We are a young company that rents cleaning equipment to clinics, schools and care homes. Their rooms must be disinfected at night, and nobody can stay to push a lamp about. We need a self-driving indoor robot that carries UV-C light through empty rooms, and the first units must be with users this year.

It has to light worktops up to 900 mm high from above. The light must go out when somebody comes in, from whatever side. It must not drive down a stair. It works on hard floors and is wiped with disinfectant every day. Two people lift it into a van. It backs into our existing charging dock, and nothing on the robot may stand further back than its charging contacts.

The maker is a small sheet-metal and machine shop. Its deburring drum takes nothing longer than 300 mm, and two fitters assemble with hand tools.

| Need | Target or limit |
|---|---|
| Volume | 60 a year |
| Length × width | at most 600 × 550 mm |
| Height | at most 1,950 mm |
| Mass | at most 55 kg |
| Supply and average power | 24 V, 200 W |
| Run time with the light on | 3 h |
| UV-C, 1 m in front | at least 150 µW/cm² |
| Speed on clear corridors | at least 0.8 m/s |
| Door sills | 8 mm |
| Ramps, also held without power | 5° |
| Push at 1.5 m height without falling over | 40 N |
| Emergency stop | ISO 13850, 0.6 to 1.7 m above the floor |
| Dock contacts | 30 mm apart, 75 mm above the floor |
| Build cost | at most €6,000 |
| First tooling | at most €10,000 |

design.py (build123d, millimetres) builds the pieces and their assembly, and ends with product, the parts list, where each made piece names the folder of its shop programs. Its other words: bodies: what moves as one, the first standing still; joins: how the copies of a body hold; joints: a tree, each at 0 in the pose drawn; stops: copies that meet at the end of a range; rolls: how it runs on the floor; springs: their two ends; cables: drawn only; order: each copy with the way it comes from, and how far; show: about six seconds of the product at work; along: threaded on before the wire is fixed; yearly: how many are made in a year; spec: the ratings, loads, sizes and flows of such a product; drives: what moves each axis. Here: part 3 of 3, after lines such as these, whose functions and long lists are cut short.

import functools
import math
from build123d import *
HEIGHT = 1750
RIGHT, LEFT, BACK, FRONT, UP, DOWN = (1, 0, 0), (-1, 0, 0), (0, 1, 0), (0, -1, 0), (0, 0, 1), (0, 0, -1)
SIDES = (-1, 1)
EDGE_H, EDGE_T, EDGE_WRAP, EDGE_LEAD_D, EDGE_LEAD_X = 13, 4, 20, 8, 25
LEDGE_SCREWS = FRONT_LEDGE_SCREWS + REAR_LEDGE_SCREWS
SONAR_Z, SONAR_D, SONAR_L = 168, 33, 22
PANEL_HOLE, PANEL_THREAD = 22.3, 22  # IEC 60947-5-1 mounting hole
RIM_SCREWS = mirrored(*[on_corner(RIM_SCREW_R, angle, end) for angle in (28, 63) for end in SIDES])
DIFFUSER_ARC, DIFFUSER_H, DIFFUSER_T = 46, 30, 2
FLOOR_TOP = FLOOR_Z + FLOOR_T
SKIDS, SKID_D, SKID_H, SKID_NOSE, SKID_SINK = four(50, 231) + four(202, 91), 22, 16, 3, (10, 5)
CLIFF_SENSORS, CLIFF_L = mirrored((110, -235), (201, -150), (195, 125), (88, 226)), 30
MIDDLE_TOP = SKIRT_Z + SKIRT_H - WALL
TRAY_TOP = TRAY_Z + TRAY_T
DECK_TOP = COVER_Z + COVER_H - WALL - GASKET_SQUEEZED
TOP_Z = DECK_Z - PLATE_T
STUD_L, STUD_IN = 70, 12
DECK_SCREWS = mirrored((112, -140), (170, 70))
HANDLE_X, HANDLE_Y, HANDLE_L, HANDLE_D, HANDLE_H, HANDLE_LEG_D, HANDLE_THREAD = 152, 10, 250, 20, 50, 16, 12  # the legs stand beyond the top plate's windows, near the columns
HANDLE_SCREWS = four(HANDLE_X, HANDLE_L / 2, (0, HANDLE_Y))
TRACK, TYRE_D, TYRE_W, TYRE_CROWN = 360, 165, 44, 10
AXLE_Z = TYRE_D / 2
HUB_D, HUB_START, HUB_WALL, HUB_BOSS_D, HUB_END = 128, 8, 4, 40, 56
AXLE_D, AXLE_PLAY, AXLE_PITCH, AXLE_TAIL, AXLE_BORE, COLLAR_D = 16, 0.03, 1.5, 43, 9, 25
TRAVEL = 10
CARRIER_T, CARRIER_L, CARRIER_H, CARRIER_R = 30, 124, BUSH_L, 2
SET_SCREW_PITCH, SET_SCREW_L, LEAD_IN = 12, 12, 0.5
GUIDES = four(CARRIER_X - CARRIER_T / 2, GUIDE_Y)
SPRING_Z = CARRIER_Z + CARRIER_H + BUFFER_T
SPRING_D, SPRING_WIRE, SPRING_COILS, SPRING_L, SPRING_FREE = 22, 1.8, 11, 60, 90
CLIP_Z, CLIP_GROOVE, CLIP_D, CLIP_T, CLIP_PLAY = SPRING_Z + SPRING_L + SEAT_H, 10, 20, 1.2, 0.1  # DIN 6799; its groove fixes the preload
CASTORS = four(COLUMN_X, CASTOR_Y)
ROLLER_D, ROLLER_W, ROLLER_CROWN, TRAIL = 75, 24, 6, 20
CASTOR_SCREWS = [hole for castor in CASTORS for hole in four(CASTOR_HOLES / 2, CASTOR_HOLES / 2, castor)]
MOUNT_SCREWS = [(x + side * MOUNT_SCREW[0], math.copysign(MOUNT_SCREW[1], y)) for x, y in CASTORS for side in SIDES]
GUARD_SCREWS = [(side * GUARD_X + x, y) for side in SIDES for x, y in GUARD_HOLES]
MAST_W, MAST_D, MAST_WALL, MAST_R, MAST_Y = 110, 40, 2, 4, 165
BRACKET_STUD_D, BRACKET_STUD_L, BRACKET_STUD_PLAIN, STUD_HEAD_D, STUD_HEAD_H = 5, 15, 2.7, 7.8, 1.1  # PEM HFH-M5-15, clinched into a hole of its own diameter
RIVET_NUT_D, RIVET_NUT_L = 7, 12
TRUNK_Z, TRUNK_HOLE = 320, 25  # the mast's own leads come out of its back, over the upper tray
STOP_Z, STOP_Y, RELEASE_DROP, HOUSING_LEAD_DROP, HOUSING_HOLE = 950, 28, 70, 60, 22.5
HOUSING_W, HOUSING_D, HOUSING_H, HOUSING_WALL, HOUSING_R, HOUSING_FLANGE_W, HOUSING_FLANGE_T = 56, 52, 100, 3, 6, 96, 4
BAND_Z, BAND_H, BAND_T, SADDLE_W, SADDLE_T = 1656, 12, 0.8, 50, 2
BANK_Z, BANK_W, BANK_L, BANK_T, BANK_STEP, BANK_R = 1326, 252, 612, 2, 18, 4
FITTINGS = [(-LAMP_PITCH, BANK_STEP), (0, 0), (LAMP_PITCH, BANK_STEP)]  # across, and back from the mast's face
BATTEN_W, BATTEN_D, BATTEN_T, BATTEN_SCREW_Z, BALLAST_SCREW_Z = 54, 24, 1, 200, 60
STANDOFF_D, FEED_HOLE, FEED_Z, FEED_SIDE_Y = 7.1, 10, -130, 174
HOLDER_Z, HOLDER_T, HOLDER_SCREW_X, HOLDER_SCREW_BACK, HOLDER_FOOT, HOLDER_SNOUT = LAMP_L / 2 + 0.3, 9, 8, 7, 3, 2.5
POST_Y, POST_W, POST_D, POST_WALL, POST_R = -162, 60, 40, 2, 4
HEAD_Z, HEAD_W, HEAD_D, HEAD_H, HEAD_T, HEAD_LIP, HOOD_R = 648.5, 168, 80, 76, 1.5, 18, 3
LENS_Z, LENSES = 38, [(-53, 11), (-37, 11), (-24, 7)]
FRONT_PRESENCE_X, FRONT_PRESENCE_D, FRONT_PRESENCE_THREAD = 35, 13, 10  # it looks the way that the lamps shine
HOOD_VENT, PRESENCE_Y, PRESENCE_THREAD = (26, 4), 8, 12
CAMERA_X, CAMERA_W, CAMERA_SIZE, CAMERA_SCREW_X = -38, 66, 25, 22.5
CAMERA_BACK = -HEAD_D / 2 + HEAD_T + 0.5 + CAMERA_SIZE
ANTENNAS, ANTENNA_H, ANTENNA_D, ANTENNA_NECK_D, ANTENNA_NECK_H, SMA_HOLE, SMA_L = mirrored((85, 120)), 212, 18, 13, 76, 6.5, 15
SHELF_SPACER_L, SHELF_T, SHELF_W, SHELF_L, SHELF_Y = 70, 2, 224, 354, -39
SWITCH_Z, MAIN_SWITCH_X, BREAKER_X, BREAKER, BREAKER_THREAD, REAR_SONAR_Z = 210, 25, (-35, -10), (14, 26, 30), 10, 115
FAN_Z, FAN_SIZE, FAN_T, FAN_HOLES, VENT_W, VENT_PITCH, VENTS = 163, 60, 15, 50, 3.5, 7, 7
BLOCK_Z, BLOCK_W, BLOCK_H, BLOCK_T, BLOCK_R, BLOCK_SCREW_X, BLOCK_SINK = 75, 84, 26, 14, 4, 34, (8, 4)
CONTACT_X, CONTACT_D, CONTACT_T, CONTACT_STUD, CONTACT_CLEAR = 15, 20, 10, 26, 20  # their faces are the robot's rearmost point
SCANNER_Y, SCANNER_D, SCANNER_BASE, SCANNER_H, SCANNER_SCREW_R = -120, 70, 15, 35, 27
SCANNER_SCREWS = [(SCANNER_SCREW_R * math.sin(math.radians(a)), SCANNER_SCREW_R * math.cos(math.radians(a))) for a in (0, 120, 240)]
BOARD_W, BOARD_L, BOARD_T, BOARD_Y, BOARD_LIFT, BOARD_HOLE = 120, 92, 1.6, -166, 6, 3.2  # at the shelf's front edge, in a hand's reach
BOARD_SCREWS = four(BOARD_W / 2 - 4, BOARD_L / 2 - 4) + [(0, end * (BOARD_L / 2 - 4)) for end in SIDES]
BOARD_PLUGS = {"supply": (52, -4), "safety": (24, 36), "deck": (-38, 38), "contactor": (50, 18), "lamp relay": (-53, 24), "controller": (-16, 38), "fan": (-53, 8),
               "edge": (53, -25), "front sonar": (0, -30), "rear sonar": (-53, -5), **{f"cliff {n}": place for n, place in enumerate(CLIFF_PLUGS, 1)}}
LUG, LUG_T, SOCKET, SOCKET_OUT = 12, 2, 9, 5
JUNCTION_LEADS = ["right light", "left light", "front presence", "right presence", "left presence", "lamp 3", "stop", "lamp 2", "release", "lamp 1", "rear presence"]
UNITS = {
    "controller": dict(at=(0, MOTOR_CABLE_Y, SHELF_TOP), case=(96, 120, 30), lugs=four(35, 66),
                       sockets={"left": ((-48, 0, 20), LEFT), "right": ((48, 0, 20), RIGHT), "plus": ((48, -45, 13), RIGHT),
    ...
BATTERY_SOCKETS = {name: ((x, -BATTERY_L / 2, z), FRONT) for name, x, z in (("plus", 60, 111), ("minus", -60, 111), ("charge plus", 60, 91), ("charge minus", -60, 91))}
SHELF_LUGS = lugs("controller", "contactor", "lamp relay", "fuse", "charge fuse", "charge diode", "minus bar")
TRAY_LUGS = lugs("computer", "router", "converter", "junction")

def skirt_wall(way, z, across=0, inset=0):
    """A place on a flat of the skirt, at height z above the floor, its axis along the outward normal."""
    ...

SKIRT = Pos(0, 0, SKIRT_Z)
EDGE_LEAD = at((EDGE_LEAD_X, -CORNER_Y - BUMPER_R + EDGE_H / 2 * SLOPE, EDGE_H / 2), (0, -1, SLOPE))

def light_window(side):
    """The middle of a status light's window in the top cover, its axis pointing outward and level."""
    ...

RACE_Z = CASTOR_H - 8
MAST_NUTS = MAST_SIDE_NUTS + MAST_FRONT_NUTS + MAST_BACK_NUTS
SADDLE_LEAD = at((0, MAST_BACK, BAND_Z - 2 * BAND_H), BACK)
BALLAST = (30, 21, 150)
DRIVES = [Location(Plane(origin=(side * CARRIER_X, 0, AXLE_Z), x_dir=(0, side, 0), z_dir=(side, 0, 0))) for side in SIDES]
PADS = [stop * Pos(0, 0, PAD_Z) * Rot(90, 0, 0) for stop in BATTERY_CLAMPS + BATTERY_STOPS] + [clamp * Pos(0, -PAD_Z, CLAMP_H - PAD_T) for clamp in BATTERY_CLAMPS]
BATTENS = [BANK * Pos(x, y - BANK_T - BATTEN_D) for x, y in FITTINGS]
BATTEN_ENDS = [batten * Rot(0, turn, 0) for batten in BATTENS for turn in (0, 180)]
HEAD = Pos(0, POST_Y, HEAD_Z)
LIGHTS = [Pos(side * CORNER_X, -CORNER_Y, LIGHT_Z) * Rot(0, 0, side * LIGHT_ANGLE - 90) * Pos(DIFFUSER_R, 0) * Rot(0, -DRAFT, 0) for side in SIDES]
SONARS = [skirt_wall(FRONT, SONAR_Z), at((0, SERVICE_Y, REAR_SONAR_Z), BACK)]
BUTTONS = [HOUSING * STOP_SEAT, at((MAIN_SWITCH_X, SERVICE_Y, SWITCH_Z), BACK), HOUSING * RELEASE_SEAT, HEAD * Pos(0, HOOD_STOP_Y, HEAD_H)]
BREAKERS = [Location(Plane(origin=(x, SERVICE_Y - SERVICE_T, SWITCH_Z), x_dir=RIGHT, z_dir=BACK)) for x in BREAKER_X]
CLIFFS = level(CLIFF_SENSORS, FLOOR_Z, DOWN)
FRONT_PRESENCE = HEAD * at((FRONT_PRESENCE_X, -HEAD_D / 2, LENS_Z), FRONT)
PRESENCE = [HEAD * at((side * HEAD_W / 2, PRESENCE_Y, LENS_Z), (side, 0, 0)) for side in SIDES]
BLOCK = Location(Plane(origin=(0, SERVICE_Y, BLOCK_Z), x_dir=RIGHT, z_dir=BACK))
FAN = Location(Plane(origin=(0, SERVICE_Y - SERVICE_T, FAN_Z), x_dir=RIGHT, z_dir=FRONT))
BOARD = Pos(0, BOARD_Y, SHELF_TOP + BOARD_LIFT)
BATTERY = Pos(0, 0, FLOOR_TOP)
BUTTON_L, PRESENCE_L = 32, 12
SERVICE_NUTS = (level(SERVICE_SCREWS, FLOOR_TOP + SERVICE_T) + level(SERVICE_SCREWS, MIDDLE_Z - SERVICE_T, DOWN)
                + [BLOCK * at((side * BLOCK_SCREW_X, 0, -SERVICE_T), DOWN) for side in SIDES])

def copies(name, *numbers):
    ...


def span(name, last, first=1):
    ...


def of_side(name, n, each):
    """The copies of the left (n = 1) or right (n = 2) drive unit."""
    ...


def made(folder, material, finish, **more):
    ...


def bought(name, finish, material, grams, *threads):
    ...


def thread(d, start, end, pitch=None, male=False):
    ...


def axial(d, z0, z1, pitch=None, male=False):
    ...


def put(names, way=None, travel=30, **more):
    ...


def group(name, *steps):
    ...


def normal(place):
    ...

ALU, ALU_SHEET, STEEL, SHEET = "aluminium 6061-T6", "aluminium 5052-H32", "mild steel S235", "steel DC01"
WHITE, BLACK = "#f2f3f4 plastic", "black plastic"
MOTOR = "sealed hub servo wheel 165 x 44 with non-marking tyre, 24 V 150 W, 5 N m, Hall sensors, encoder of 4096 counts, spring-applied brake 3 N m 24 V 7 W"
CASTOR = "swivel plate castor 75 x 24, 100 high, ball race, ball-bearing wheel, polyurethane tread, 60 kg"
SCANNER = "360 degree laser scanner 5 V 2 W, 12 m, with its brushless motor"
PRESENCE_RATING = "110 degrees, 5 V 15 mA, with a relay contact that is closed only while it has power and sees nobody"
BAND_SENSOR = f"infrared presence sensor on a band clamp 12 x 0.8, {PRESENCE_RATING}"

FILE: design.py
# Screws in the carriers, guide posts, handles, castors and their brackets, the column studs and the axle nuts are set with threadlocker, which is not drawn
# Post foot, antennas, handles, deck screws and stop housing are bedded in sealant, which is not drawn
STANDARD = {
    "ISO7380 M3x6": ["Board screw", "Ballast screw", "Camera screw", "Hood top screw", "Hood side screw", "Holder screw", "End cover screw"],
    "ISO7380 M3x8": ["Cap screw"], "ISO7380 M3x10": ["Scanner screw"], "ISO7380 M4x6": ["Shelf unit screw", "Guard screw"],
    "ISO7380 M4x8": ["Deck screw", "Tray unit screw", "Ledge screw", "Batten screw", "Battery stop screw", "Seam screw"],
    "ISO7380 M4x10": ["Service panel screw"], "ISO7380 M4x12": ["Rim screw"], "ISO7380 M4x16": ["Block screw"], "ISO7380 M4x25": ["Fan screw"],
    "ISO7380 M5x8": ["Castor screw", "Head screw"], "ISO7380 M5x10": ["Bracket screw"], "ISO7380 M5x12": ["Shelf screw", "Foot screw"],
    "ISO7380 M5x16": ["Mast screw", "Lamp panel screw", "Skid screw", "Stop housing screw"], "ISO7380 M6x10": ["Castor bracket screw"], "ISO7380 M6x16": ["Guide screw", "Handle screw"],
    "ISO10642 M5x16": ["Top plate screw", "Upright screw"], f"ISO4026 M6x{SET_SCREW_L}": ["Axle screw"], f"ROD M5x{STUD_L}": ["Column stud"],
    "ISO7089 M16": ["Axle washer"], "ISO7089 M6": ["Guide washer"], "ISO7089 M5": ["Bracket washer", "Stop housing washer"], f"DIN6799 {CLIP_GROOVE}": ["Seat clip"],
    "ISO4035 M16x1.5": ["Axle nut"], "ISO4032 M6": ["Contact nut"], "ISO10511 M4": ["Fan nut"], "ISO7040 M5": ["Bracket nut"],
    "ISO4035 M12x1": ["Presence sensor nut", "Cliff sensor nut"], "ISO4035 M10x1": ["Front presence nut", "Breaker nut"],
    "ISO4035 M6x0.75": ["Antenna nut"],
    "CLINCH M3": ["Holder nut", "End cover nut", "Hood top nut", "Hood side nut"],
    "CLINCH M4": ["Shelf nut", "Tray nut", "Service panel nut", "Seam nut"],
    "STANDOFF M3x8": ["Board standoff"], "STANDOFF M4x25": ["Batten standoff"],
}
PIECES = {
    "Front skirt": made("front_skirt", "ASA", WHITE),
    "Rear skirt": made("rear_skirt", "ASA", WHITE),
    "Top cover": made("top_cover", "ASA", WHITE),
    "Rim gasket": made("rim_gasket", "foam", "light grey foam"),  # closed-cell EPDM
    "Diffuser": made("diffuser", "acrylic", "#c9ced2 plastic"),
    "Seam strip": made("seam_strip", SHEET, "white paint"),
    "Floor plate": made("floor_plate", STEEL, "dark grey paint"),
    "Castor bracket": made("castor_bracket", STEEL, "zinc steel"),
    "Skid": made("skid", "acetal (POM)", BLACK),
    "Wheel guard": made("wheel_guard", "galvanised steel DX51D", "zinc steel"),
    "Upright": made("upright", "aluminium 6063-T6", "aluminium"),
    "Middle plate": made("middle_plate", ALU_SHEET, "white paint"),
    "Slot pillar": made("slot_pillar", ALU, "black paint"),
    "Upper tray": made("upper_tray", ALU_SHEET, "white paint"),
    "Top plate": made("top_plate", ALU_SHEET, "aluminium"),
    "Deck": made("deck", "stainless steel 304", "stainless steel"),
    "Shelf": made("shelf", SHEET, "zinc steel"),
    "Battery pad": made("battery_pad", "foam", "black foam"),
    "Battery stop": made("battery_stop", SHEET, "zinc steel"),
    "Battery clamp": made("battery_clamp", SHEET, "zinc steel"),
    "Service panel": made("service_panel", SHEET, "light grey paint"),
    "Contact block": made("contact_block", "acetal (POM)", BLACK),
    "Charge contact": made("charge_contact", "brass C360", "nickel"),
    "Power board": made("power_board", "FR4", "green"),
    "Carrier": made("carrier", ALU, "aluminium"),
    "Guide post": made("guide_post", "hardened shaft steel", "steel"),
    "Spring seat": made("spring_seat", ALU, "aluminium"),
    "Buffer": made("buffer", "rubber NBR", "black rubber"),
    "Spring": made("spring", "spring steel", "steel"),
    "Mast": made("mast", "aluminium 6063-T6", "aluminium"),
    "Mast cap": made("mast_cap", ALU, "aluminium"),
    "Mast bracket": made("mast_bracket", STEEL, "zinc steel"),
    "Mast seal": made("mast_seal", "rubber EPDM", "grey rubber"),
    "Stop housing": made("stop_housing", "PA12", "yellow paint"),
    "Lamp panel": made("lamp_panel", ALU_SHEET, "polished aluminium"),
    "Batten": made("batten", ALU_SHEET, "polished aluminium"),
    "End cover": made("end_cover", "PA12", "white paint"),
    "Post foot": made("post_foot", STEEL, "white paint"),
    "Camera post": made("camera_post", STEEL, "white paint"),
    "Post flange": made("post_flange", STEEL, "white paint"),
    "Head box": made("head_box", SHEET, "white paint"),
    "Head hood": made("head_hood", SHEET, "yellow paint"),  # the front stop button's background
    "Camera bracket": made("camera_bracket", SHEET, "zinc steel"),

    "Motor axle": bought(MOTOR, "steel", "steel", 1850, axial(AXLE_D, -AXLE_TAIL, -CARRIER_T, AXLE_PITCH, True)),
    "Motor hub": bought(MOTOR, "black paint", "aluminium", 1100),
    "Tyre": bought(MOTOR, "dark grey rubber", "rubber", 450),
    "Guide bush": bought("sealed linear ball bush LM12LUU 12 x 21 x 57", "steel", "steel", 80),
    "Castor plate": bought(CASTOR, "zinc steel", "steel", 110),
    "Castor fork": bought(CASTOR, "zinc steel", "steel", 140),
    "Castor wheel": bought(CASTOR, "grey plastic", "PA6", 110),
    "Top spacer": bought("hexagon spacer M5 x 60", "zinc steel", "steel", 33, axial(5, 0, TOP_Z - TRAY_TOP)),
    "Shelf spacer": bought("hexagon spacer M5 x 70", "zinc steel", "steel", 23, axial(5, 0, SHELF_SPACER_L)),
    "Rivet nut": bought("flush blind rivet nut M5", "zinc steel", "steel", 2, axial(5, 0, -RIVET_NUT_L)),
    "Bracket stud": bought(f"self-clinching heavy-head stud PEM HFH-M{BRACKET_STUD_D}-{BRACKET_STUD_L}", "zinc steel", "steel", 2.4, axial(BRACKET_STUD_D, -BRACKET_STUD_PLAIN, -BRACKET_STUD_L, male=True)),
    "Battery": bought("LiFePO4 battery pack 25.6 V 30 Ah with BMS protection, thermistor and charge port", "#27508f plastic", "ABS", 7000),
    "Motor controller": bought("two-channel brushless servo controller 24 V, 15 A a channel, CAN, with two safe-torque-off inputs and through terminals for two brakes", "black paint", "aluminium", 430),
    "Contactor": bought("DC contactor 60 A with a force-guided mirror contact, coil 24 V 2 W", BLACK, "PA6", 70),
    "Lamp relay": bought("two-pole safety relay 24 V 8 A with a force-guided mirror contact, coil 24 V 0.7 W", BLACK, "PA6", 45),
    "Main fuse": bought("covered fuse holder with a 30 A fuse", "#c0281e plastic", "PA6", 35),
    "Charge fuse": bought("covered fuse holder with a 15 A fuse", "#c0281e plastic", "PA6", 35),
    "Charge diode": bought("Schottky blocking diode 100 V 30 A, on an insulated base", "black paint", "aluminium", 35),
    "Breaker": bought("push-to-reset circuit breaker 4 A, 48 V", BLACK, "PA6", 15, axial(BREAKER_THREAD, 0, 9, 1, True)),
    "Minus bar": bought("covered terminal bar 60 A", "#27508f plastic", "PA6", 50),
    "Computer": bought("fanless computer 12 V 15 W with inertial sensor and CAN", "dark grey paint", "aluminium", 750),
    "Router": bought("wireless router 12 V 4 W", "grey paint", "aluminium", 160),

    "Converter": bought("DC converter 24 V to 12 V 5 A", "aluminium", "aluminium", 130),
    "Junction": bought("covered distribution block, each socket coded for its own plug, 48 V 6 A", "grey plastic", "PA6", 140),
    "Scanner base": bought(SCANNER, BLACK, "ABS", 110, *[thread(3, (x, y, 0), (x, y, 7)) for x, y in SCANNER_SCREWS]),
    "Scanner head": bought(SCANNER, BLACK, "ABS", 60),
    "Stop button": bought("latching emergency stop button 22 mm, two NC contacts 24 V 3 A", "#c0281e plastic", "PA6", 45, axial(PANEL_THREAD, 0, -16, 1, True)),
    "Front stop button": bought("latching emergency stop button 22 mm with aluminium head and collar, two NC contacts 24 V 3 A", "#c0281e plastic", "aluminium", 60, axial(PANEL_THREAD, 0, -16, 1, True)),
    "Handle": bought("anodised aluminium tubular handle 20 x 250, legs tapped M6", "aluminium", "aluminium", 150,
                     *[thread(6, (0, end * HANDLE_L / 2, 0), (0, end * HANDLE_L / 2, HANDLE_THREAD)) for end in SIDES]),
    "Release button": bought("push button 22 mm with a raised collar, spring return, one NO and one NC contact 24 V 3 A", "#27508f plastic", "PA6", 30, axial(PANEL_THREAD, 0, -16, 1, True)),
    "Main switch": bought("key switch 22 mm, 24 V 5 A", BLACK, "PA6", 45, axial(PANEL_THREAD, 0, -16, 1, True)),
    "Button nut": bought("panel nut M22 x 1", BLACK, "PA6", 1.5, axial(PANEL_THREAD, 0, 4, 1)),
    "Sonar": bought("ultrasonic sensor M22, 5 V 15 mA", "#3a2e2e plastic", "ABS", 15, axial(PANEL_THREAD, 0, -SONAR_L, 1, True)),
    "Sonar nut": bought("panel nut M22 x 1", BLACK, "PA6", 1.5, axial(PANEL_THREAD, 0, 4, 1)),
    "Cliff sensor": bought("infrared floor sensor M12, 5 V 15 mA, 5 ms, with a contact that is closed while it sees the floor", BLACK, "ABS", 12, axial(PRESENCE_THREAD, 0, -CLIFF_L, 1, True)),
    "Fan": bought("fan 60 x 15, 24 V 2 W, with finger guard", BLACK, "PBT", 40),
    "Safety edge": bought("pressure-sensitive safety edge 13 x 5, 24 V, self-adhesive", "black rubber", "rubber EPDM", 55),
    "Status light": bought("flexible LED strip 24 V 1 W", WHITE, "PVC", 4),
    "Cable duct": bought("conduit 32 x 1.5, 51 long", BLACK, "PVC", 10),
    "Vent membrane": bought("self-adhesive waterproof vent membrane 36 x 14", "light grey plastic", "PC", 0.1),
    "Trunk grommet": bought("grommet for a 25 hole", "black rubber", "rubber", 1),
    "Post grommet": bought("grommet for a 25 hole in 5 plate", "black rubber", "rubber", 1.5),
    "Head grommet": bought("grommet for an 18 hole", "black rubber", "rubber", 0.5),
    "Sensor grommet": bought("grommet for a 14 hole", "black rubber", "rubber", 0.4),
    "Feed grommet": bought("strain-relief grommet for a 10 hole and a 4 cable", "black rubber", "rubber", 0.3),
    "Mast band": bought(BAND_SENSOR, "white paint", "stainless steel", 22),
    "Rear presence sensor": bought(BAND_SENSOR, WHITE, "ABS", 25),
    "Presence sensor": bought(f"infrared presence sensor M12, {PRESENCE_RATING}", BLACK, "ABS", 5, axial(PRESENCE_THREAD, 0, -PRESENCE_L, 1, True)),
    "Front presence sensor": bought(f"infrared presence sensor M10, {PRESENCE_RATING}", BLACK, "ABS", 4, axial(FRONT_PRESENCE_THREAD, 0, -PRESENCE_L, 1, True)),
    "Ballast": bought("electronic preheat ballast 24 V DC 0.9 A for one 20 W T8 tube, isolated output", WHITE, "PC", 110,
                      *[thread(3, (0, 0, end * BALLAST_SCREW_Z), (0, 8, end * BALLAST_SCREW_Z)) for end in SIDES]),
    "Lamp holder": bought("G13 push-in lamp holder 250 V 2 A", WHITE, "PBT", 9),
    "Lamp": bought("UV-C lamp G20T8, G13, 590 mm, 20 W", "#6fd0ff glass", "glass", 85),
    "Depth camera": bought("USB depth camera 5 V 2.5 W", BLACK, "aluminium", 70,
                           *[thread(3, (side * CAMERA_SCREW_X, 0, 0), (side * CAMERA_SCREW_X, -6, 0)) for side in SIDES]),
    "Antenna": bought("2.4 and 5 GHz antenna on an SMA bulkhead", BLACK, "ABS", 35, axial(6, 0, -SMA_L, 0.75, True)),
    **{name: {"bought": size} for size, names in STANDARD.items() for name in names},
}

HANDS = {1: "left", 2: "right"}
CASTOR_NUMBERS = range(1, len(CASTORS) + 1)
BODIES, JOINTS, STOPS, SPRINGS = {"frame": []}, [], [], []
LAMP_NUMBERS = range(1, len(FITTINGS) + 1)
SEAM_NUTS = {1: copies("Seam nut", 1, 2, 5, 6), 2: copies("Seam nut", 3, 4, 7, 8)}
CLINCHED = {  # nuts, studs and standoffs whose knurls are pressed into the sheet; they are drawn smooth
    "Shelf-1": span("Shelf nut", len(SHELF_LUGS)) + span("Board standoff", len(BOARD_SCREWS)),
    "Upper tray-1": span("Tray nut", len(TRAY_LUGS)),
    "Top plate-1": span("Bracket stud", 4),
    "Service panel-1": span("Service panel nut", len(SERVICE_NUTS)),
    "Lamp panel-1": span("Batten standoff", len(BATTEN_ENDS)),
    "Head box-1": span("Hood top nut", 4) + span("Hood side nut", 4),
    **{f"Seam strip-{n}": nuts for n, nuts in SEAM_NUTS.items()},
    **{f"Batten-{n}": of_side("Holder nut", n, 4) + of_side("End cover nut", n, 4) for n in LAMP_NUMBERS}}
JOINS = [["Camera post-1", "Post foot-1", "weld"], ["Camera post-1", "Post flange-1", "weld"],  # MIG fillets
         ["Safety edge-1", "Front skirt-1", "glue"], ["Rim gasket-1", "Top cover-1", "glue"], ["Mast seal-1", "Deck-1", "glue"],
         ["Cable duct-1", "Middle plate-1", "glue"], ["Vent membrane-1", "Head hood-1", "glue"],
         *[[post, "Floor plate-1", "press"] for post in span("Guide post", len(GUIDES))],
         ["Mast band-1", "Mast-1", "clamp"],  # its lock lies in the sensor's saddle and is not drawn
         *[[f"Lamp-{(n + 1) // 2}", f"Lamp holder-{n}", "snap"] for n in range(1, len(BATTEN_ENDS) + 1)],
         *[[fastener, sheet, "press"] for sheet, fasteners in CLINCHED.items() for fastener in fasteners],
         *[[nut, "Mast-1", "crimp"] for nut in span("Rivet nut", len(MAST_NUTS))],  # set with a pull tool; the bulge is not drawn
         *[[pad, holder, "glue"] for pad, holder in zip(span("Battery pad", len(PADS)), span("Battery clamp", 2) + span("Battery stop", 2) + span("Battery clamp", 2))],
         *[join for n in HANDS for join in ([f"Diffuser-{n}", "Top cover-1", "glue"], [f"Status light-{n}", f"Diffuser-{n}", "glue"])]]
for (n, hand), side in zip(HANDS.items(), SIDES):
    one = lambda *names: [f"{name}-{n}" for name in names]
    BODIES[f"{hand} carrier"] = one("Carrier", "Motor axle", "Axle washer", "Axle nut") + of_side("Guide bush", n, 2) + of_side("Axle screw", n, 2) + of_side("Buffer", n + 2, 2)
    BODIES[f"{hand} wheel"] = one("Motor hub", "Tyre")
    JOINTS += [{"name": f"{hand} suspension", "type": "slide", "on": "frame", "moves": f"{hand} carrier", "at": [side * abs(GUIDES[0][0]), 0, AXLE_Z], "axis": UP, "range": [-TRAVEL, TRAVEL]},  # below 0 only into a dip
               {"name": f"{hand} wheel", "type": "hinge", "on": f"{hand} carrier", "moves": f"{hand} wheel", "at": [side * TRACK / 2, 0, AXLE_Z], "axis": RIGHT}]
    STOPS += [{"joint": f"{hand} suspension", "at": -TRAVEL, "between": [f"Carrier-{n}", f"Buffer-{2 * n}"]},
              {"joint": f"{hand} suspension", "at": TRAVEL, "between": [f"Buffer-{2 * n + 4}", f"Spring seat-{2 * n}"]}]
    SPRINGS += [{"copy": copy, "from": ["frame", [x, y, SPRING_Z + SPRING_L]], "to": [f"{hand} carrier", [x, y, SPRING_Z]]}
                for copy, (x, y) in zip(of_side("Spring", n, 2), GUIDES[2 * n - 2:])]
    JOINS += [[bush, f"Carrier-{n}", "glue"] for bush in of_side("Guide bush", n, 2)]  # the retaining compound cures with the carrier on its posts, which aligns the bushes
    JOINS += [[buffer, f"Carrier-{n}", "glue"] for buffer in of_side("Buffer", n + 2, 2)] + [[buffer, "Floor plate-1", "glue"] for buffer in of_side("Buffer", n, 2)]
for n, (x, y) in zip(CASTOR_NUMBERS, CASTORS):
    BODIES[f"castor fork {n}"], BODIES[f"castor wheel {n}"] = [f"Castor fork-{n}"], [f"Castor wheel-{n}"]
    JOINTS += [{"name": f"castor swivel {n}", "type": "hinge", "on": "frame", "moves": f"castor fork {n}", "at": [x, y, RACE_Z], "axis": UP},
               {"name": f"castor wheel {n}", "type": "hinge", "on": f"castor fork {n}", "moves": f"castor wheel {n}", "at": [x, y + TRAIL, ROLLER_D / 2], "axis": RIGHT}]
BODIES["scanner head"] = ["Scanner head-1"]
JOINTS += [{"name": "scanner", "type": "hinge", "on": "frame", "moves": "scanner head", "at": [0, SCANNER_Y, MIDDLE_TOP + SCANNER_BASE], "axis": UP}]


def drive_unit(n):
    out, inward = (RIGHT, LEFT) if n == 2 else (LEFT, RIGHT)
    return group(f"drive unit {n}", put(f"Carrier-{n}"), put(of_side("Guide bush", n, 2), UP, 60), put(of_side("Buffer", n + 2, 2), UP, 10),
                 put([f"Motor axle-{n}", f"Motor hub-{n}", f"Tyre-{n}"], out, 50), put(f"Axle washer-{n}", inward), put(f"Axle nut-{n}", inward), put(of_side("Axle screw", n, 2), UP))


def castor_bracket(n):
    return group(f"castor bracket {n}", put(f"Castor bracket-{n}"), put([f"Upright-{n}", f"Shelf spacer-{n}"], UP), put([f"Upright screw-{n}", f"Shelf screw-{n}"], DOWN))


def battery_clamp(n, inward):
    return group(f"battery clamp {n}", put(f"Battery clamp-{n}"), put(f"Battery pad-{n}", inward), put(f"Battery pad-{n + 4}", DOWN, 10))


def lamp_fitting(n):
    nuts = of_side("End cover nut", n, 4)
    return group(f"fitting {n}", put(f"Batten-{n}"), put(of_side("Holder nut", n, 4), BACK), put(nuts[:2], DOWN, 8), put(nuts[2:], UP, 8), put(f"Ballast-{n}", BACK), put(of_side("Ballast screw", n, 2), FRONT),
                 put(of_side("Lamp holder", n, 2), FRONT), put(of_side("Holder screw", n, 4), FRONT))


def seam_strip(n, wall):
    inward = [-v for v in wall]
    return group(f"seam strip {n}", put(f"Seam strip-{n}"), put(SEAM_NUTS[n], inward, 8)), put(f"@seam strip {n}", inward)


END_SCREWS = [[f"End cover screw-{4 * n - k}" for n in LAMP_NUMBERS for k in ks] for ks in ((3, 2), (1, 0))]
LEFT_WALL, RIGHT_WALL = normal(skirt_wall(LEFT, 0)), normal(skirt_wall(RIGHT, 0))
ORDER = [
    put("Floor plate-1"), put(span("Guide post", 4), UP), put(span("Guide washer", 4), DOWN), put(span("Guide screw", 4), DOWN), put(span("Buffer", 4), UP, 220),
    put(span("Skid", len(SKIDS)) + span("Cliff sensor", len(CLIFFS)), DOWN, 35), put(span("Skid screw", len(SKIDS)), DOWN), put(span("Cliff sensor nut", len(CLIFFS)), UP),
    *[step for n in CASTOR_NUMBERS for step in (castor_bracket(n), put(f"@castor bracket {n}", UP))], put(span("Castor bracket screw", len(MOUNT_SCREWS)), UP),
    *[step for n in HANDS for step in (drive_unit(n), put(f"@drive unit {n}", UP, 260))],
    put(span("Spring", 4), UP, 140), put(span("Spring seat", 4), UP, 130), put(span("Seat clip", 4), LEFT, 16),
    put(span("Wheel guard", 2), UP, 160), put(span("Guard screw", len(GUARD_SCREWS)), UP),
    battery_clamp(2, FRONT), put("@battery clamp 2", UP), put(span("Battery stop", 2), UP), put(span("Battery stop screw", 8, 3), UP),
    put("Battery pad-3", RIGHT), put("Battery pad-4", LEFT),
    group("shelf", put("Shelf-1"), put(span("Board standoff", len(BOARD_SCREWS)) + span("Shelf nut", len(SHELF_LUGS)), DOWN),
          put(["Motor controller-1", "Contactor-1", "Lamp relay-1", "Main fuse-1", "Charge fuse-1", "Charge diode-1", "Minus bar-1"], UP), put(span("Shelf unit screw", len(SHELF_LUGS)), UP),
          put("Power board-1", UP), put(span("Board screw", len(BOARD_SCREWS)), UP)),
    put("@shelf", UP, 80), put(span("Shelf screw", 8, 5), UP),
    group("service panel", put("Service panel-1"), put(span("Service panel nut", 2), UP, 8), put(span("Service panel nut", 4, 3), DOWN, 8), put(span("Service panel nut", 6, 5), FRONT),
          put(["Main switch-1", "Sonar-2"], BACK, 40), put(["Button nut-2", "Sonar nut-2"], FRONT, 35), put(span("Breaker", 2), FRONT), put(span("Breaker nut", 2), BACK),
          put("Fan-1", FRONT), put(span("Fan screw", 4), BACK), put(span("Fan nut", 4), FRONT),
          group("contacts", put("Contact block-1"), put(span("Charge contact", 2), BACK), put(span("Contact nut", 2), FRONT), put(span("Contact nut", 4, 3), FRONT)),
          put("@contacts", BACK), put(span("Block screw", 2), BACK)),
    put("@service panel", BACK, 60), put(span("Service panel screw", 2), DOWN),
    group("scanner plate", put("Middle plate-1"), put("Cable duct-1", UP), put(["Scanner base-1", "Scanner head-1"], UP), put(span("Scanner screw", 3), DOWN)),
    put("@scanner plate", UP), put(span("Service panel screw", 4, 3), UP),
    put(span("Guide screw", 8, 5), UP),  # their clearance holes leave the posts' tops where the carriers hold them
    put(span("Column stud", 4), UP), put(span("Slot pillar", 4), UP, 60),
    group("upper tray", put("Upper tray-1"), put(span("Tray nut", len(TRAY_LUGS)), DOWN), put(["Computer-1", "Router-1", "Converter-1", "Junction-1"], UP), put(span("Tray unit screw", len(TRAY_LUGS)), UP)),
    put("@upper tray", UP), put(span("Top spacer", 4), UP),
    group("top plate", put("Top plate-1"), put(span("Bracket stud", 4) + ["Post grommet-1"], UP), put(span("Mast bracket", 4, 3), DOWN),
          put(span("Bracket washer", 4), DOWN), put(span("Bracket nut", 4), DOWN)),  # these nuts are drawn tight, to 3.5 N m, once the mast is in
    put("@top plate", UP, 80), put(span("Top plate screw", 4), UP), put("Deck-1", UP), put(span("Deck screw", len(DECK_SCREWS)), UP), put("Mast seal-1", UP),
    put(span("Antenna", 2), UP), put(span("Antenna nut", 2), DOWN, 12),
    put(span("Handle", 2), UP), put(span("Handle screw", len(HANDLE_SCREWS)), DOWN, 20),
    # The mast's leads are threaded on the bench, and drawn out through its back once it stands.
    group("mast", put("Mast-1"), put(copies("Rivet nut", 1, 3, 5, 7), LEFT), put(copies("Rivet nut", 2, 4, 6, 8), RIGHT), put(span("Rivet nut", 12, 9), FRONT), put(span("Rivet nut", 16, 13), BACK),
          put("Feed grommet-1", LEFT, 10), put("Feed grommet-2", RIGHT, 10), put("Trunk grommet-2", BACK, 6), put("Mast cap-1", UP), put(span("Cap screw", 2), BACK)),
    # The lower brackets are screwed to the mast first and to the floor plate last, so they close on it whatever its width.
    put("@mast", UP, 330), put(span("Mast bracket", 2), DOWN, 70), put(copies("Mast screw", 1, 3, 5, 7), LEFT, 20), put(copies("Mast screw", 2, 4, 6, 8), RIGHT, 20),
    put(span("Bracket washer", 8, 5), DOWN, 10), put(span("Bracket screw", 4), DOWN, 15), put("Trunk grommet-1", BACK, 6),
    *[put([f"Castor plate-{n}", f"Castor fork-{n}", f"Castor wheel-{n}"], DOWN, 80) for n in CASTOR_NUMBERS], put(span("Castor screw", len(CASTOR_SCREWS)), DOWN, 10),
    # The battery slides in from the front, and out again with only front skirt and front clamp off.
    put("Battery-1", FRONT, 380), battery_clamp(1, BACK), put("@battery clamp 1", FRONT, 140), put(span("Battery stop screw", 2), UP),
    group("front skirt", put("Front skirt-1"), put("Safety edge-1", FRONT, 220), put("Sonar-1", normal(SONARS[0])), put("Sonar nut-1", normal(SONARS[0] * Rot(180, 0, 0))),
          *seam_strip(1, LEFT_WALL), *seam_strip(2, RIGHT_WALL), put(span("Seam screw", 2), LEFT_WALL), put(span("Seam screw", 4, 3), RIGHT_WALL)),
    put("@front skirt", FRONT, 260),
    put("Rear skirt-1", BACK, 310), put(span("Seam screw", 6, 5), LEFT_WALL), put(span("Seam screw", 8, 7), RIGHT_WALL), put(span("Ledge screw", len(LEDGE_SCREWS)), UP, 12),
    group("camera post", put("Post foot-1"), put("Camera post-1", UP), put("Post flange-1", UP)),
    put("@camera post", UP), put(span("Foot screw", 4), UP),
    group("head box", put("Head box-1"), put(span("Hood top nut", 4), DOWN, 8), put("Head grommet-1", UP, 10), put("Front presence sensor-1", FRONT), put("Front presence nut-1", BACK, 15),
          *[put(of_side("Hood side nut", n, 2), path=[[-side * 8, 0, 0], [0, 0, HEAD_LIP], [side * 30, 0, 0]]) for n, side in zip(HANDS, SIDES)]),
    put("@head box", UP),
    group("camera", put("Camera bracket-1"), put("Sensor grommet-1", FRONT, 10), put("Depth camera-1", FRONT), put(span("Camera screw", 2), BACK)),
    put("@camera", path=[[0, 0, HEAD_LIP], [-HEAD_W, 0, 0]]), put(span("Head screw", 2), UP),
    group("hood", put("Head hood-1"), put("Vent membrane-1", DOWN), put("Front stop button-1", UP, 40), put("Button nut-4", DOWN, 35), put("Presence sensor-1", LEFT), put("Presence sensor-2", RIGHT), put("Presence sensor nut-1", RIGHT), put("Presence sensor nut-2", LEFT)),
    put("@hood", UP, 90), put(span("Hood top screw", 4), UP), put(span("Hood side screw", 2), LEFT), put(span("Hood side screw", 4, 3), RIGHT),
    put(["Mast band-1", "Rear presence sensor-1"], UP, 140),
    group("stop", put("Stop housing-1"), put("Stop button-1", UP, 40), put("Button nut-1", path=[[0, 0, -BUTTON_L], [0, -HOUSING_D, 0]]), put("Release button-1", BACK, 40), put("Button nut-3", FRONT, HOUSING_D)),
    put("@stop", BACK, 40), put(span("Stop housing washer", 4), BACK, 10), put(span("Stop housing screw", 4), BACK),
    group("lamp panel", put("Lamp panel-1"), put(span("Batten standoff", len(BATTEN_ENDS)), BACK), put(span("Feed grommet", 5, 3), FRONT, 10)),
    put("@lamp panel", FRONT), put(span("Lamp panel screw", 4), FRONT),
    *[step for n in LAMP_NUMBERS for step in (lamp_fitting(n), put(f"@fitting {n}", FRONT, 60))], put(span("Batten screw", len(BATTEN_ENDS)), FRONT),
    # All leads are plugged into the junction while its side is open. The top cover then comes down over the mast, stepping forward between stop housing and head.
    group("top cover", put("Top cover-1"), put("Rim gasket-1", DOWN, 80), *[put(f"{name}-{n}", normal(Location(light_window(side)) * Rot(180, 0, 0))) for name in ("Diffuser", "Status light") for n, side in zip(HANDS, SIDES)]),
    put("@top cover", path=[[0, 0, 460], [0, 45, 0], [0, 0, 1040]]), put(span("Rim screw", len(RIM_SCREWS)), UP),
    put(span("Lamp", len(BATTENS)), FRONT), put(span("End cover", len(BATTEN_ENDS)), FRONT, 70), put(END_SCREWS[0], UP), put(END_SCREWS[1], DOWN),
]

# Electrics
# 25.6 V, 30 Ah battery -> 30 A fuse -> contactor, and -> 4 A breaker -> key switch -> power board.
# Charging, 10 A: plus contact -> blocking diode -> 15 A fuse -> the pack's charge port. Off the dock the contacts are dead.
# Switched 25.6 V: contactor -> motor controller (2 x 6 A rated, 15 A peak) -> each hub wheel's windings, Hall sensors and encoder by one cable through the axle;
#   contactor -> 4 A breaker -> lamp relay (both poles) -> junction -> three ballasts, 0.9 A each -> lamp holders. Nothing outside a fitting is above 30 V.
# Before the contactor closes, the board charges the controller's capacitors through 22 ohms (1.3 A at most) until it reads the switched rail within 3 V of the pack.
# Brakes, 25.6 V, 2 x 0.3 A: power board -> the controller's through terminals -> two cores of each motor cable. They don't hang on the contactor.
# The like contacts of the two stop buttons lie in series through the junction, and either pair stops the drives by itself. The first feeds contactor coil, precharge and one safe-torque-off input of the controller;
#   the second feeds the other input, the brakes and the lamp relay's coil. Key switch and watchdog cut all of these.
# The board reads both contacts, the switched rail, and the mirror contacts of contactor and lamp relay. If one disagrees, it drops everything and allows no start.
# The lamp relay's coil also lies in series with the contacts of the four presence sensors, which look all round; once it has dropped, only a new start lights the lamps.
# The watchdog runs on the computer's heartbeat, which ends when the operator, who is outside the room, sends a stop or loses the link.
# Brake release: while the release button is held, it feeds the brakes from ahead of the key switch and opens the contactor's coil, with the key off or the stop pressed too.
#   The robot then rolls at about 20 N on the mast. The board ends all work at a tenth of the charge, which keeps five hours of release in the pack.
# 12 V from the converter: computer and router. The computer feeds and reads scanner and depth camera (USB) and commands the motor controller (CAN), at no more than 1 m/s2.
# 5 V, 0.5 A on the power board: its microcontroller (serial line to the computer), buzzer, sonars, presence sensors, cliff sensors and safety edge.
# Speed limits: 0.3 m/s forward and 0.2 backward. Any cliff sensor makes the board close the brakes within 50 ms, which stops the robot in 45 and 23 mm.
#   The full 1 m/s, which takes 0.5 m to stop, is only for straight runs on the map, 2 m clear of any stair, while the depth camera sees unbroken floor 1.3 to 3 m ahead.
# A lead of several cores is drawn as one cable; plugs, ring terminals and the harness's ties are not drawn
RED, BLUE, GREY, DARK = "#c0281e plastic", "#27508f plastic", "grey plastic", "black rubber"


def mouth(origin, place, way):
    return Vector(origin) + Vector(place) + Vector(way) * SOCKET_OUT


def socket(unit, name):
    return mouth(UNITS[unit]["at"], *UNITS[unit]["sockets"][name])


def battery(name):
    return mouth(BATTERY.position, *BATTERY_SOCKETS[name])


def plug(name, along=0):
    x, y = BOARD_PLUGS[name]
    return on(BOARD, x, y + along, BOARD_T)


def on(place, x=0, y=0, z=0):
    return (place * Pos(x, y, z)).position


def terminal(place, length, dz=0):
    """On the rear end of a device in a panel."""
    return on(place, z=-length) + Vector(0, 0, dz)


def move(axis, to=None):
    """A straight leg along one axis: to the given place, or until it is level with the next fixed point."""
    return {"axis": axis, "to": to}


X, Y, Z = (functools.partial(move, axis) for axis in range(3))


def corners_of(steps):
    corners = []
    for n, step in enumerate(steps):
        if isinstance(step, dict):
            goal = next(tuple(later) for later in steps[n:] if not isinstance(later, dict))
            corner = list(corners[-1])
            corner[step["axis"]] = goal[step["axis"]] if step["to"] is None else step["to"]
            step = corner
        corners.append(Vector(*step))
    return corners


def way_points(body, d, *steps):
    """A run from corner to corner, each bend rounded to three diameters."""
    corners = corners_of(steps)
    legs = [(b - a).normalized() for a, b in zip(corners, corners[1:])]
    points = [(corners[0], legs[0])]
    for corner, before, after in zip(corners[1:], legs, legs[1:]):
        cut = 3 * d * math.tan(math.radians(before.get_angle(after)) / 2)
        points += [(corner - before * cut, before), (corner + after * cut, after)]
    points.append((corners[-1], legs[-1]))
    apart = [point for point, following in zip(points, points[1:]) if (point[0] - following[0]).length > 0.5] + points[-1:]
    return [[body, [round(v, 2) for v in point], [round(v, 3) for v in way]] for point, way in apart]


def cable(d, finish, *steps):
    return {"d": d, "finish": finish, "through": way_points("frame", d, *steps)}


MOTOR_CABLE_D, MOTOR_LANE, MOTOR_LOOP_Y, MOTOR_LOOP_R = 8, 83, -45, 30


def motor_cable(side, hand, drive):
    """Out of the axle, round a loop that rolls with the suspension, and up to the controller."""
    lane = side * MOTOR_LANE
    low = way_points(f"{hand} carrier", MOTOR_CABLE_D, on(drive, z=HUB_START), X(), (lane, MOTOR_LOOP_Y, AXLE_Z))
    high = way_points("frame", MOTOR_CABLE_D, (lane, MOTOR_LOOP_Y, AXLE_Z + 2 * MOTOR_LOOP_R), Y(), Z(), socket("controller", hand))
    return {"d": MOTOR_CABLE_D, "finish": DARK, "through": [*low, ["frame", [lane, MOTOR_LOOP_Y - MOTOR_LOOP_R, AXLE_Z + MOTOR_LOOP_R], list(UP)], *high]}


def holder_lead(end):
    depth = BATTEN_D / 2
    return cable(3, WHITE, on(end, 10, depth, BALLAST[2] / 2), on(end, 10, depth, BATTEN_SCREW_Z + 30), on(end, 0, depth, BATTEN_SCREW_Z + 60), on(end, 0, depth, HOLDER_Z + 1), on(end, 0, HOLDER_SNOUT, HOLDER_Z + 1))


MAST_LANE, LANE = MAST_Y - 5, 2.5  # leads lie side by side at twice LANE
PLUG_L = 20  # each lead leaves the junction straight for its plug's length


def over_junction(name, d, z):
    """Out of a socket, up, and level again, heading inward over the junction."""
    start = socket("junction", name)
    return start, X(start.X + PLUG_L + 3 * d), Z(z)


def up_mast(name, d, lane):
    """From the junction round the mast's back, in at the trunk grommet in two rows of three, and up to a lane."""
    n = JUNCTION_LEADS.index(name) - JUNCTION_LEADS.index("lamp 3")
    entry, row, behind = 2 * LANE * (1 - n // 2), n % 2, 200 + 4.5 * n
    y, z = MAST_LANE + 4 * LANE * row, TRUNK_Z + LANE * (2 * row - 1)
    return (*over_junction(name, d, TOP_Z - 3), X(94 + 4.5 * n), Y(behind), X(65), (30, behind, z), X(entry), Y(y), Z(TRUNK_Z + 100), (lane, y, TRUNK_Z + 300))


def into_ballast(n):
    """Out of the mast, through the grommets, to the foot of a ballast."""
    z, foot = BANK_Z + FEED_Z, on(BATTENS[n - 1], 0, BATTEN_D / 2, -BALLAST[2] / 2)
    out = [(0, MAST_LANE, z - 40), Z(z)] if n == 2 else [(math.copysign(35, foot.X), FEED_SIDE_Y, z - 40), Z(z), X()]
    return Z(STOP_Z + 120), *out, Y(), foot


def up_post(side, row):
    return (side * LANE, POST_Y + 2 + 2 * LANE * row, TOP_Z), Z()


def status_light(place):
    return on(place, -DIFFUSER_T - 25), on(place, -DIFFUSER_T - 3)


def cliff_lead(n):
    """From the board's front edge round the inside of the skirt, above the wheel guard, and down to its sensor."""
    (x, y), place = CLIFF_SENSORS[n], n % 4
    side, z, end = math.copysign(1, x), 205 + 2 * LANE * place, terminal(CLIFFS[n], CLIFF_L)
    flank = X(side * 90), (side * 165, -187, z)
    down = (x, y, end.Z + 22), end
    way = [(X(side * 88), Z(115), *down), (*flank, Y(y), Z(135), *down), (*flank, Y(y), Z(135), *down), (*flank, Y(187), (x, y, z), end)][place]
    return cable(3, GREY, plug(f"cliff {n + 1}"), Z(z), Y(-228), *way)


CABLES = [
    # Battery, charging (1.5 mm2) and the switched supply
    cable(4, RED, battery("plus"), Y(-221), Z(215), X(), Y(), socket("fuse", "in")),
    cable(4, BLUE, battery("minus"), Y(-221), Z(215), Y(), X(), socket("minus bar", "battery")),
    cable(3, RED, battery("charge plus"), Y(-190), X(80), Y(-221), Z(200), (75, -215, 222), Y(), socket("charge fuse", "pack")),
    cable(3, RED, socket("charge fuse", "diode"), Z(220), Y(30), (65, 60, 220), Y(78), Z(), socket("charge diode", "cathode")),
    cable(3, RED, on(BLOCK, CONTACT_X, 0, BLOCK_T - CONTACT_STUD), Y(200), X(), Z(), socket("charge diode", "anode")),
    cable(3, BLUE, on(BLOCK, -CONTACT_X, 0, BLOCK_T - CONTACT_STUD), Y(190), Z(), X(-95), Y(-135), X(), battery("charge minus")),
    cable(4, RED, socket("fuse", "out"), Z(215), Y(-135), X(125), Z(), Y(), socket("contactor", "in")),
    cable(4, RED, socket("contactor", "out"), X(112.5), Y(), socket("controller", "plus")),
    cable(4, BLUE, socket("minus bar", "controller"), Z(215), X(-65), Z(), Y(), socket("controller", "minus")),
    *[motor_cable(side, hand, drive) for side, hand, drive in zip(SIDES, HANDS.values(), DRIVES)],  # 3 x 1.5 mm2, with the cores of brake and sensors
    # Lamps: 1 mm2 as far as the junction, then 2 x 0.5 mm2 to each ballast
    cable(3, RED, socket("contactor", "branch"), X(112.5), Z(180), Y(190), X(), Z(), terminal(BREAKERS[0], BREAKER[2], -7.5)),
    cable(3, RED, terminal(BREAKERS[0], BREAKER[2], 7.5), Y(190), Z(240), X(-110), Y(), Z(), socket("lamp relay", "in")),
    cable(3, BLUE, socket("minus bar", "lamps"), Z(235), Y(), X(-110), Z(), socket("lamp relay", "minus")),
    cable(6, WHITE, socket("lamp relay", "out"), X(87.5), Y(200), Z(), Y(), socket("junction", "lamps")),
    *[cable(4, WHITE, *up_mast(f"lamp {n}", 4, lane), *into_ballast(n)) for n, lane in zip(LAMP_NUMBERS, (-35, 0, 35))],
    *[holder_lead(end) for end in BATTEN_ENDS],
    # Power board: its supply, the brake release's feed from ahead of the key switch, the looms to the junction, coils, precharge, safe torque off with the brakes, and fan
    cable(3, RED, socket("fuse", "control"), Z(235), X(-60), Y(190), Z(), X(), terminal(BREAKERS[1], BREAKER[2], -7.5)),
    cable(3, RED, terminal(BREAKERS[1], BREAKER[2], 7.5), Y(195), Z(237.5), X(), Z(), terminal(BUTTONS[1], BUTTON_L, 5)),
    cable(3, RED, plug("supply", 4), Z(225), X(70), Y(190), X(), Z(), terminal(BUTTONS[1], BUTTON_L, -5)),
    cable(3, BLUE, socket("minus bar", "board"), Z(220), plug("supply") + Vector(0, 0, 35), plug("supply")),
    cable(3, RED, plug("supply", -4), Z(240), (60, -140, 240), Y(190), X(), Z(), terminal(BREAKERS[1], BREAKER[2], 7.5) + Vector(4, 0, 0)),
    cable(8, GREY, plug("safety"), Z(215), Y(130), X(72.5), Y(200), Z(), Y(), socket("junction", "safety")),
    cable(6, DARK, plug("deck"), Z(235), X(80), Y(200), Z(), Y(), socket("junction", "deck")),
    cable(4, DARK, plug("contactor", 2), Z(212), (42, -120, 212), (42, -92, 190), socket("contactor", "coil")),
    cable(3, RED, plug("contactor", -4), Z(220), (36, -120, 220), (36, -78, 190), socket("contactor", "precharge")),
    cable(4, GREY, plug("controller"), Z(215), Y(-85), Z(), socket("controller", "stop")),
    cable(3, DARK, plug("lamp relay"), Z(222), X(-20), Y(), Z(), socket("lamp relay", "coil")),
    cable(3, DARK, plug("fan"), Z(210), X(-30), Y(135), X(-66), Y(), Z(), on(FAN, -FAN_SIZE / 2, 2, FAN_T - 6)),
    # Sensors of the base. The two leads of the front skirt hang in loops, so that it can be drawn forward and unplugged.
    cable(3, GREY, plug("front sonar"), Z(200), Y(-221), X(30), Z(110), Y(-203), X(), Y(-185), Z(), terminal(SONARS[0], SONAR_L)),
    cable(3, GREY, plug("edge"), Z(200), Y(-221), Z(100), Y(-180), Z(60), Y(-205), X(), Y(), (EDGE_LEAD_X, -250, FLOOR_TOP + 10), Z(), on(SKIRT * EDGE_LEAD)),
    cable(3, GREY, plug("rear sonar"), Z(228), X(-72), Y(205), X(), Z(), terminal(SONARS[1], SONAR_L)),
    *[cliff_lead(n) for n in range(len(CLIFFS))],
    cable(3, GREY, on(Pos(0, SCANNER_Y, MIDDLE_TOP), z=-SOCKET_OUT), Z(235), X(65), Y(210), X(85), Z(), X(65), Y(140), X(), socket("computer", "scanner")),
    cable(3, GREY, socket("controller", "bus"), X(90), Z(235), Y(195), Z(300), Y(35), Z(325), X(), Z(), socket("computer", "bus")),
    # From the junction to mast, head and top cover. The lights' leads lie in loops, so that the cover can be raised and unplugged.
    cable(4, DARK, *up_mast("stop", 4, 2 * LANE), Z(STOP_Z - HOUSING_LEAD_DROP + 6), Y(), on(BUTTONS[0], 2 * LANE, 0, -BUTTON_L)),
    cable(4, DARK, *up_mast("release", 4, 0), Z(), terminal(BUTTONS[2], BUTTON_L, 4)),
    cable(3, DARK, socket("junction", "front stop"), Y(), X(), terminal(BUTTONS[3], BUTTON_L)),
    cable(3, GREY, *up_mast("rear presence", 3, -20), Z(BAND_Z - 250), (0, MAST_LANE, BAND_Z - 150), Z(), SADDLE_LEAD.position),
    cable(3, GREY, *over_junction("left presence", 3, 342), X(), Y(), *up_post(-1, 1), terminal(PRESENCE[0], PRESENCE_L)),
    cable(3, GREY, *over_junction("right presence", 3, 342), X(), Y(), *up_post(1, 1), terminal(PRESENCE[1], PRESENCE_L)),
    cable(3, GREY, *over_junction("front presence", 3, 342), X(25), Y(), X(), *up_post(1, 0), X(), terminal(FRONT_PRESENCE, PRESENCE_L)),
    cable(3, DARK, *over_junction("left light", 3, 347), X(-170), Z(300), Y(-110), X(-190), Y(-20), Z(), X(), *status_light(LIGHTS[0])),
    cable(3, DARK, socket("junction", "right light"), X(184), Y(-110), X(165), Y(-20), Z(), Y(-60), *status_light(LIGHTS[1])),
    # Computer and router
    cable(3, GREY, socket("computer", "camera"), Y(), X(), *up_post(-1, 0), X(), on(HEAD, CAMERA_X, CAMERA_BACK + SOCKET_OUT, LENS_Z)),
    cable(3, GREY, socket("junction", "computer"), X(95), (55, 43, 305), X(), socket("computer", "board")),
    cable(4, DARK, socket("junction", "converter"), socket("converter", "in")),
    cable(3, DARK, socket("converter", "computer"), X(72), Y(35), X(), socket("computer", "supply")),
    cable(3, DARK, socket("converter", "router"), Y(), Z(325), X(85), Z(), socket("router", "supply")),
    cable(3, BLUE, socket("computer", "network"), Y(), socket("router", "network")),
    cable(3, DARK, socket("router", "left"), Y(), X(), (*ANTENNAS[0], DECK_TOP - SMA_L)),
    cable(3, DARK, socket("router", "right"), Y(95), Z(325), X(), Y(), (*ANTENNAS[1], DECK_TOP - SMA_L)),
]

product = {
    "name": "UV-C disinfection robot",
    "yearly": 60,
    "pieces": PIECES,
    "bodies": BODIES,
    "joins": JOINS,
    "joints": JOINTS,
    "stops": STOPS,
    "springs": SPRINGS,
    "drives": [*[{"joint": f"{hand} wheel", "by": [f"Motor axle-{n}", f"Motor hub-{n}"], "rated": 5, "peak": 12, "speed": 700, "brake": True} for n, hand in HANDS.items()],
               {"joint": "scanner", "by": ["Scanner base-1", "Scanner head-1"], "rated": 0.01, "peak": 0.02, "speed": 3600, "brake": False}],
    "rolls": {"along": FRONT, "wheels": [*[[f"{hand} wheel", f"Tyre-{n}"] for n, hand in HANDS.items()], *[[f"castor wheel {n}", f"Castor wheel-{n}"] for n in CASTOR_NUMBERS]]},
    "cables": CABLES,
    "order": ORDER,
    "show": [{"move": {"scanner": 720, "roll": 500}, "seconds": 1.5, "steady": True},
             {"light": True, "move": {"scanner": 1080}, "seconds": 0.8, "steady": True},
             {"move": {"scanner": 1800, "roll": 900}, "seconds": 1.5, "steady": True},
             {"move": {"scanner": 2160, **{f"castor swivel {n}": 90 for n in CASTOR_NUMBERS}}, "seconds": 0.5},
             {"move": {"scanner": 2520, **{f"castor swivel {n}": 180 for n in CASTOR_NUMBERS}}, "seconds": 0.5},
             {"move": {"scanner": 3240, "roll": 400}, "seconds": 1.5, "steady": True}],
    "spec": {"size": [None, None, HEIGHT], "grams": 45000, "volts": 24, "watts": 200, "run_hours": 3},
}
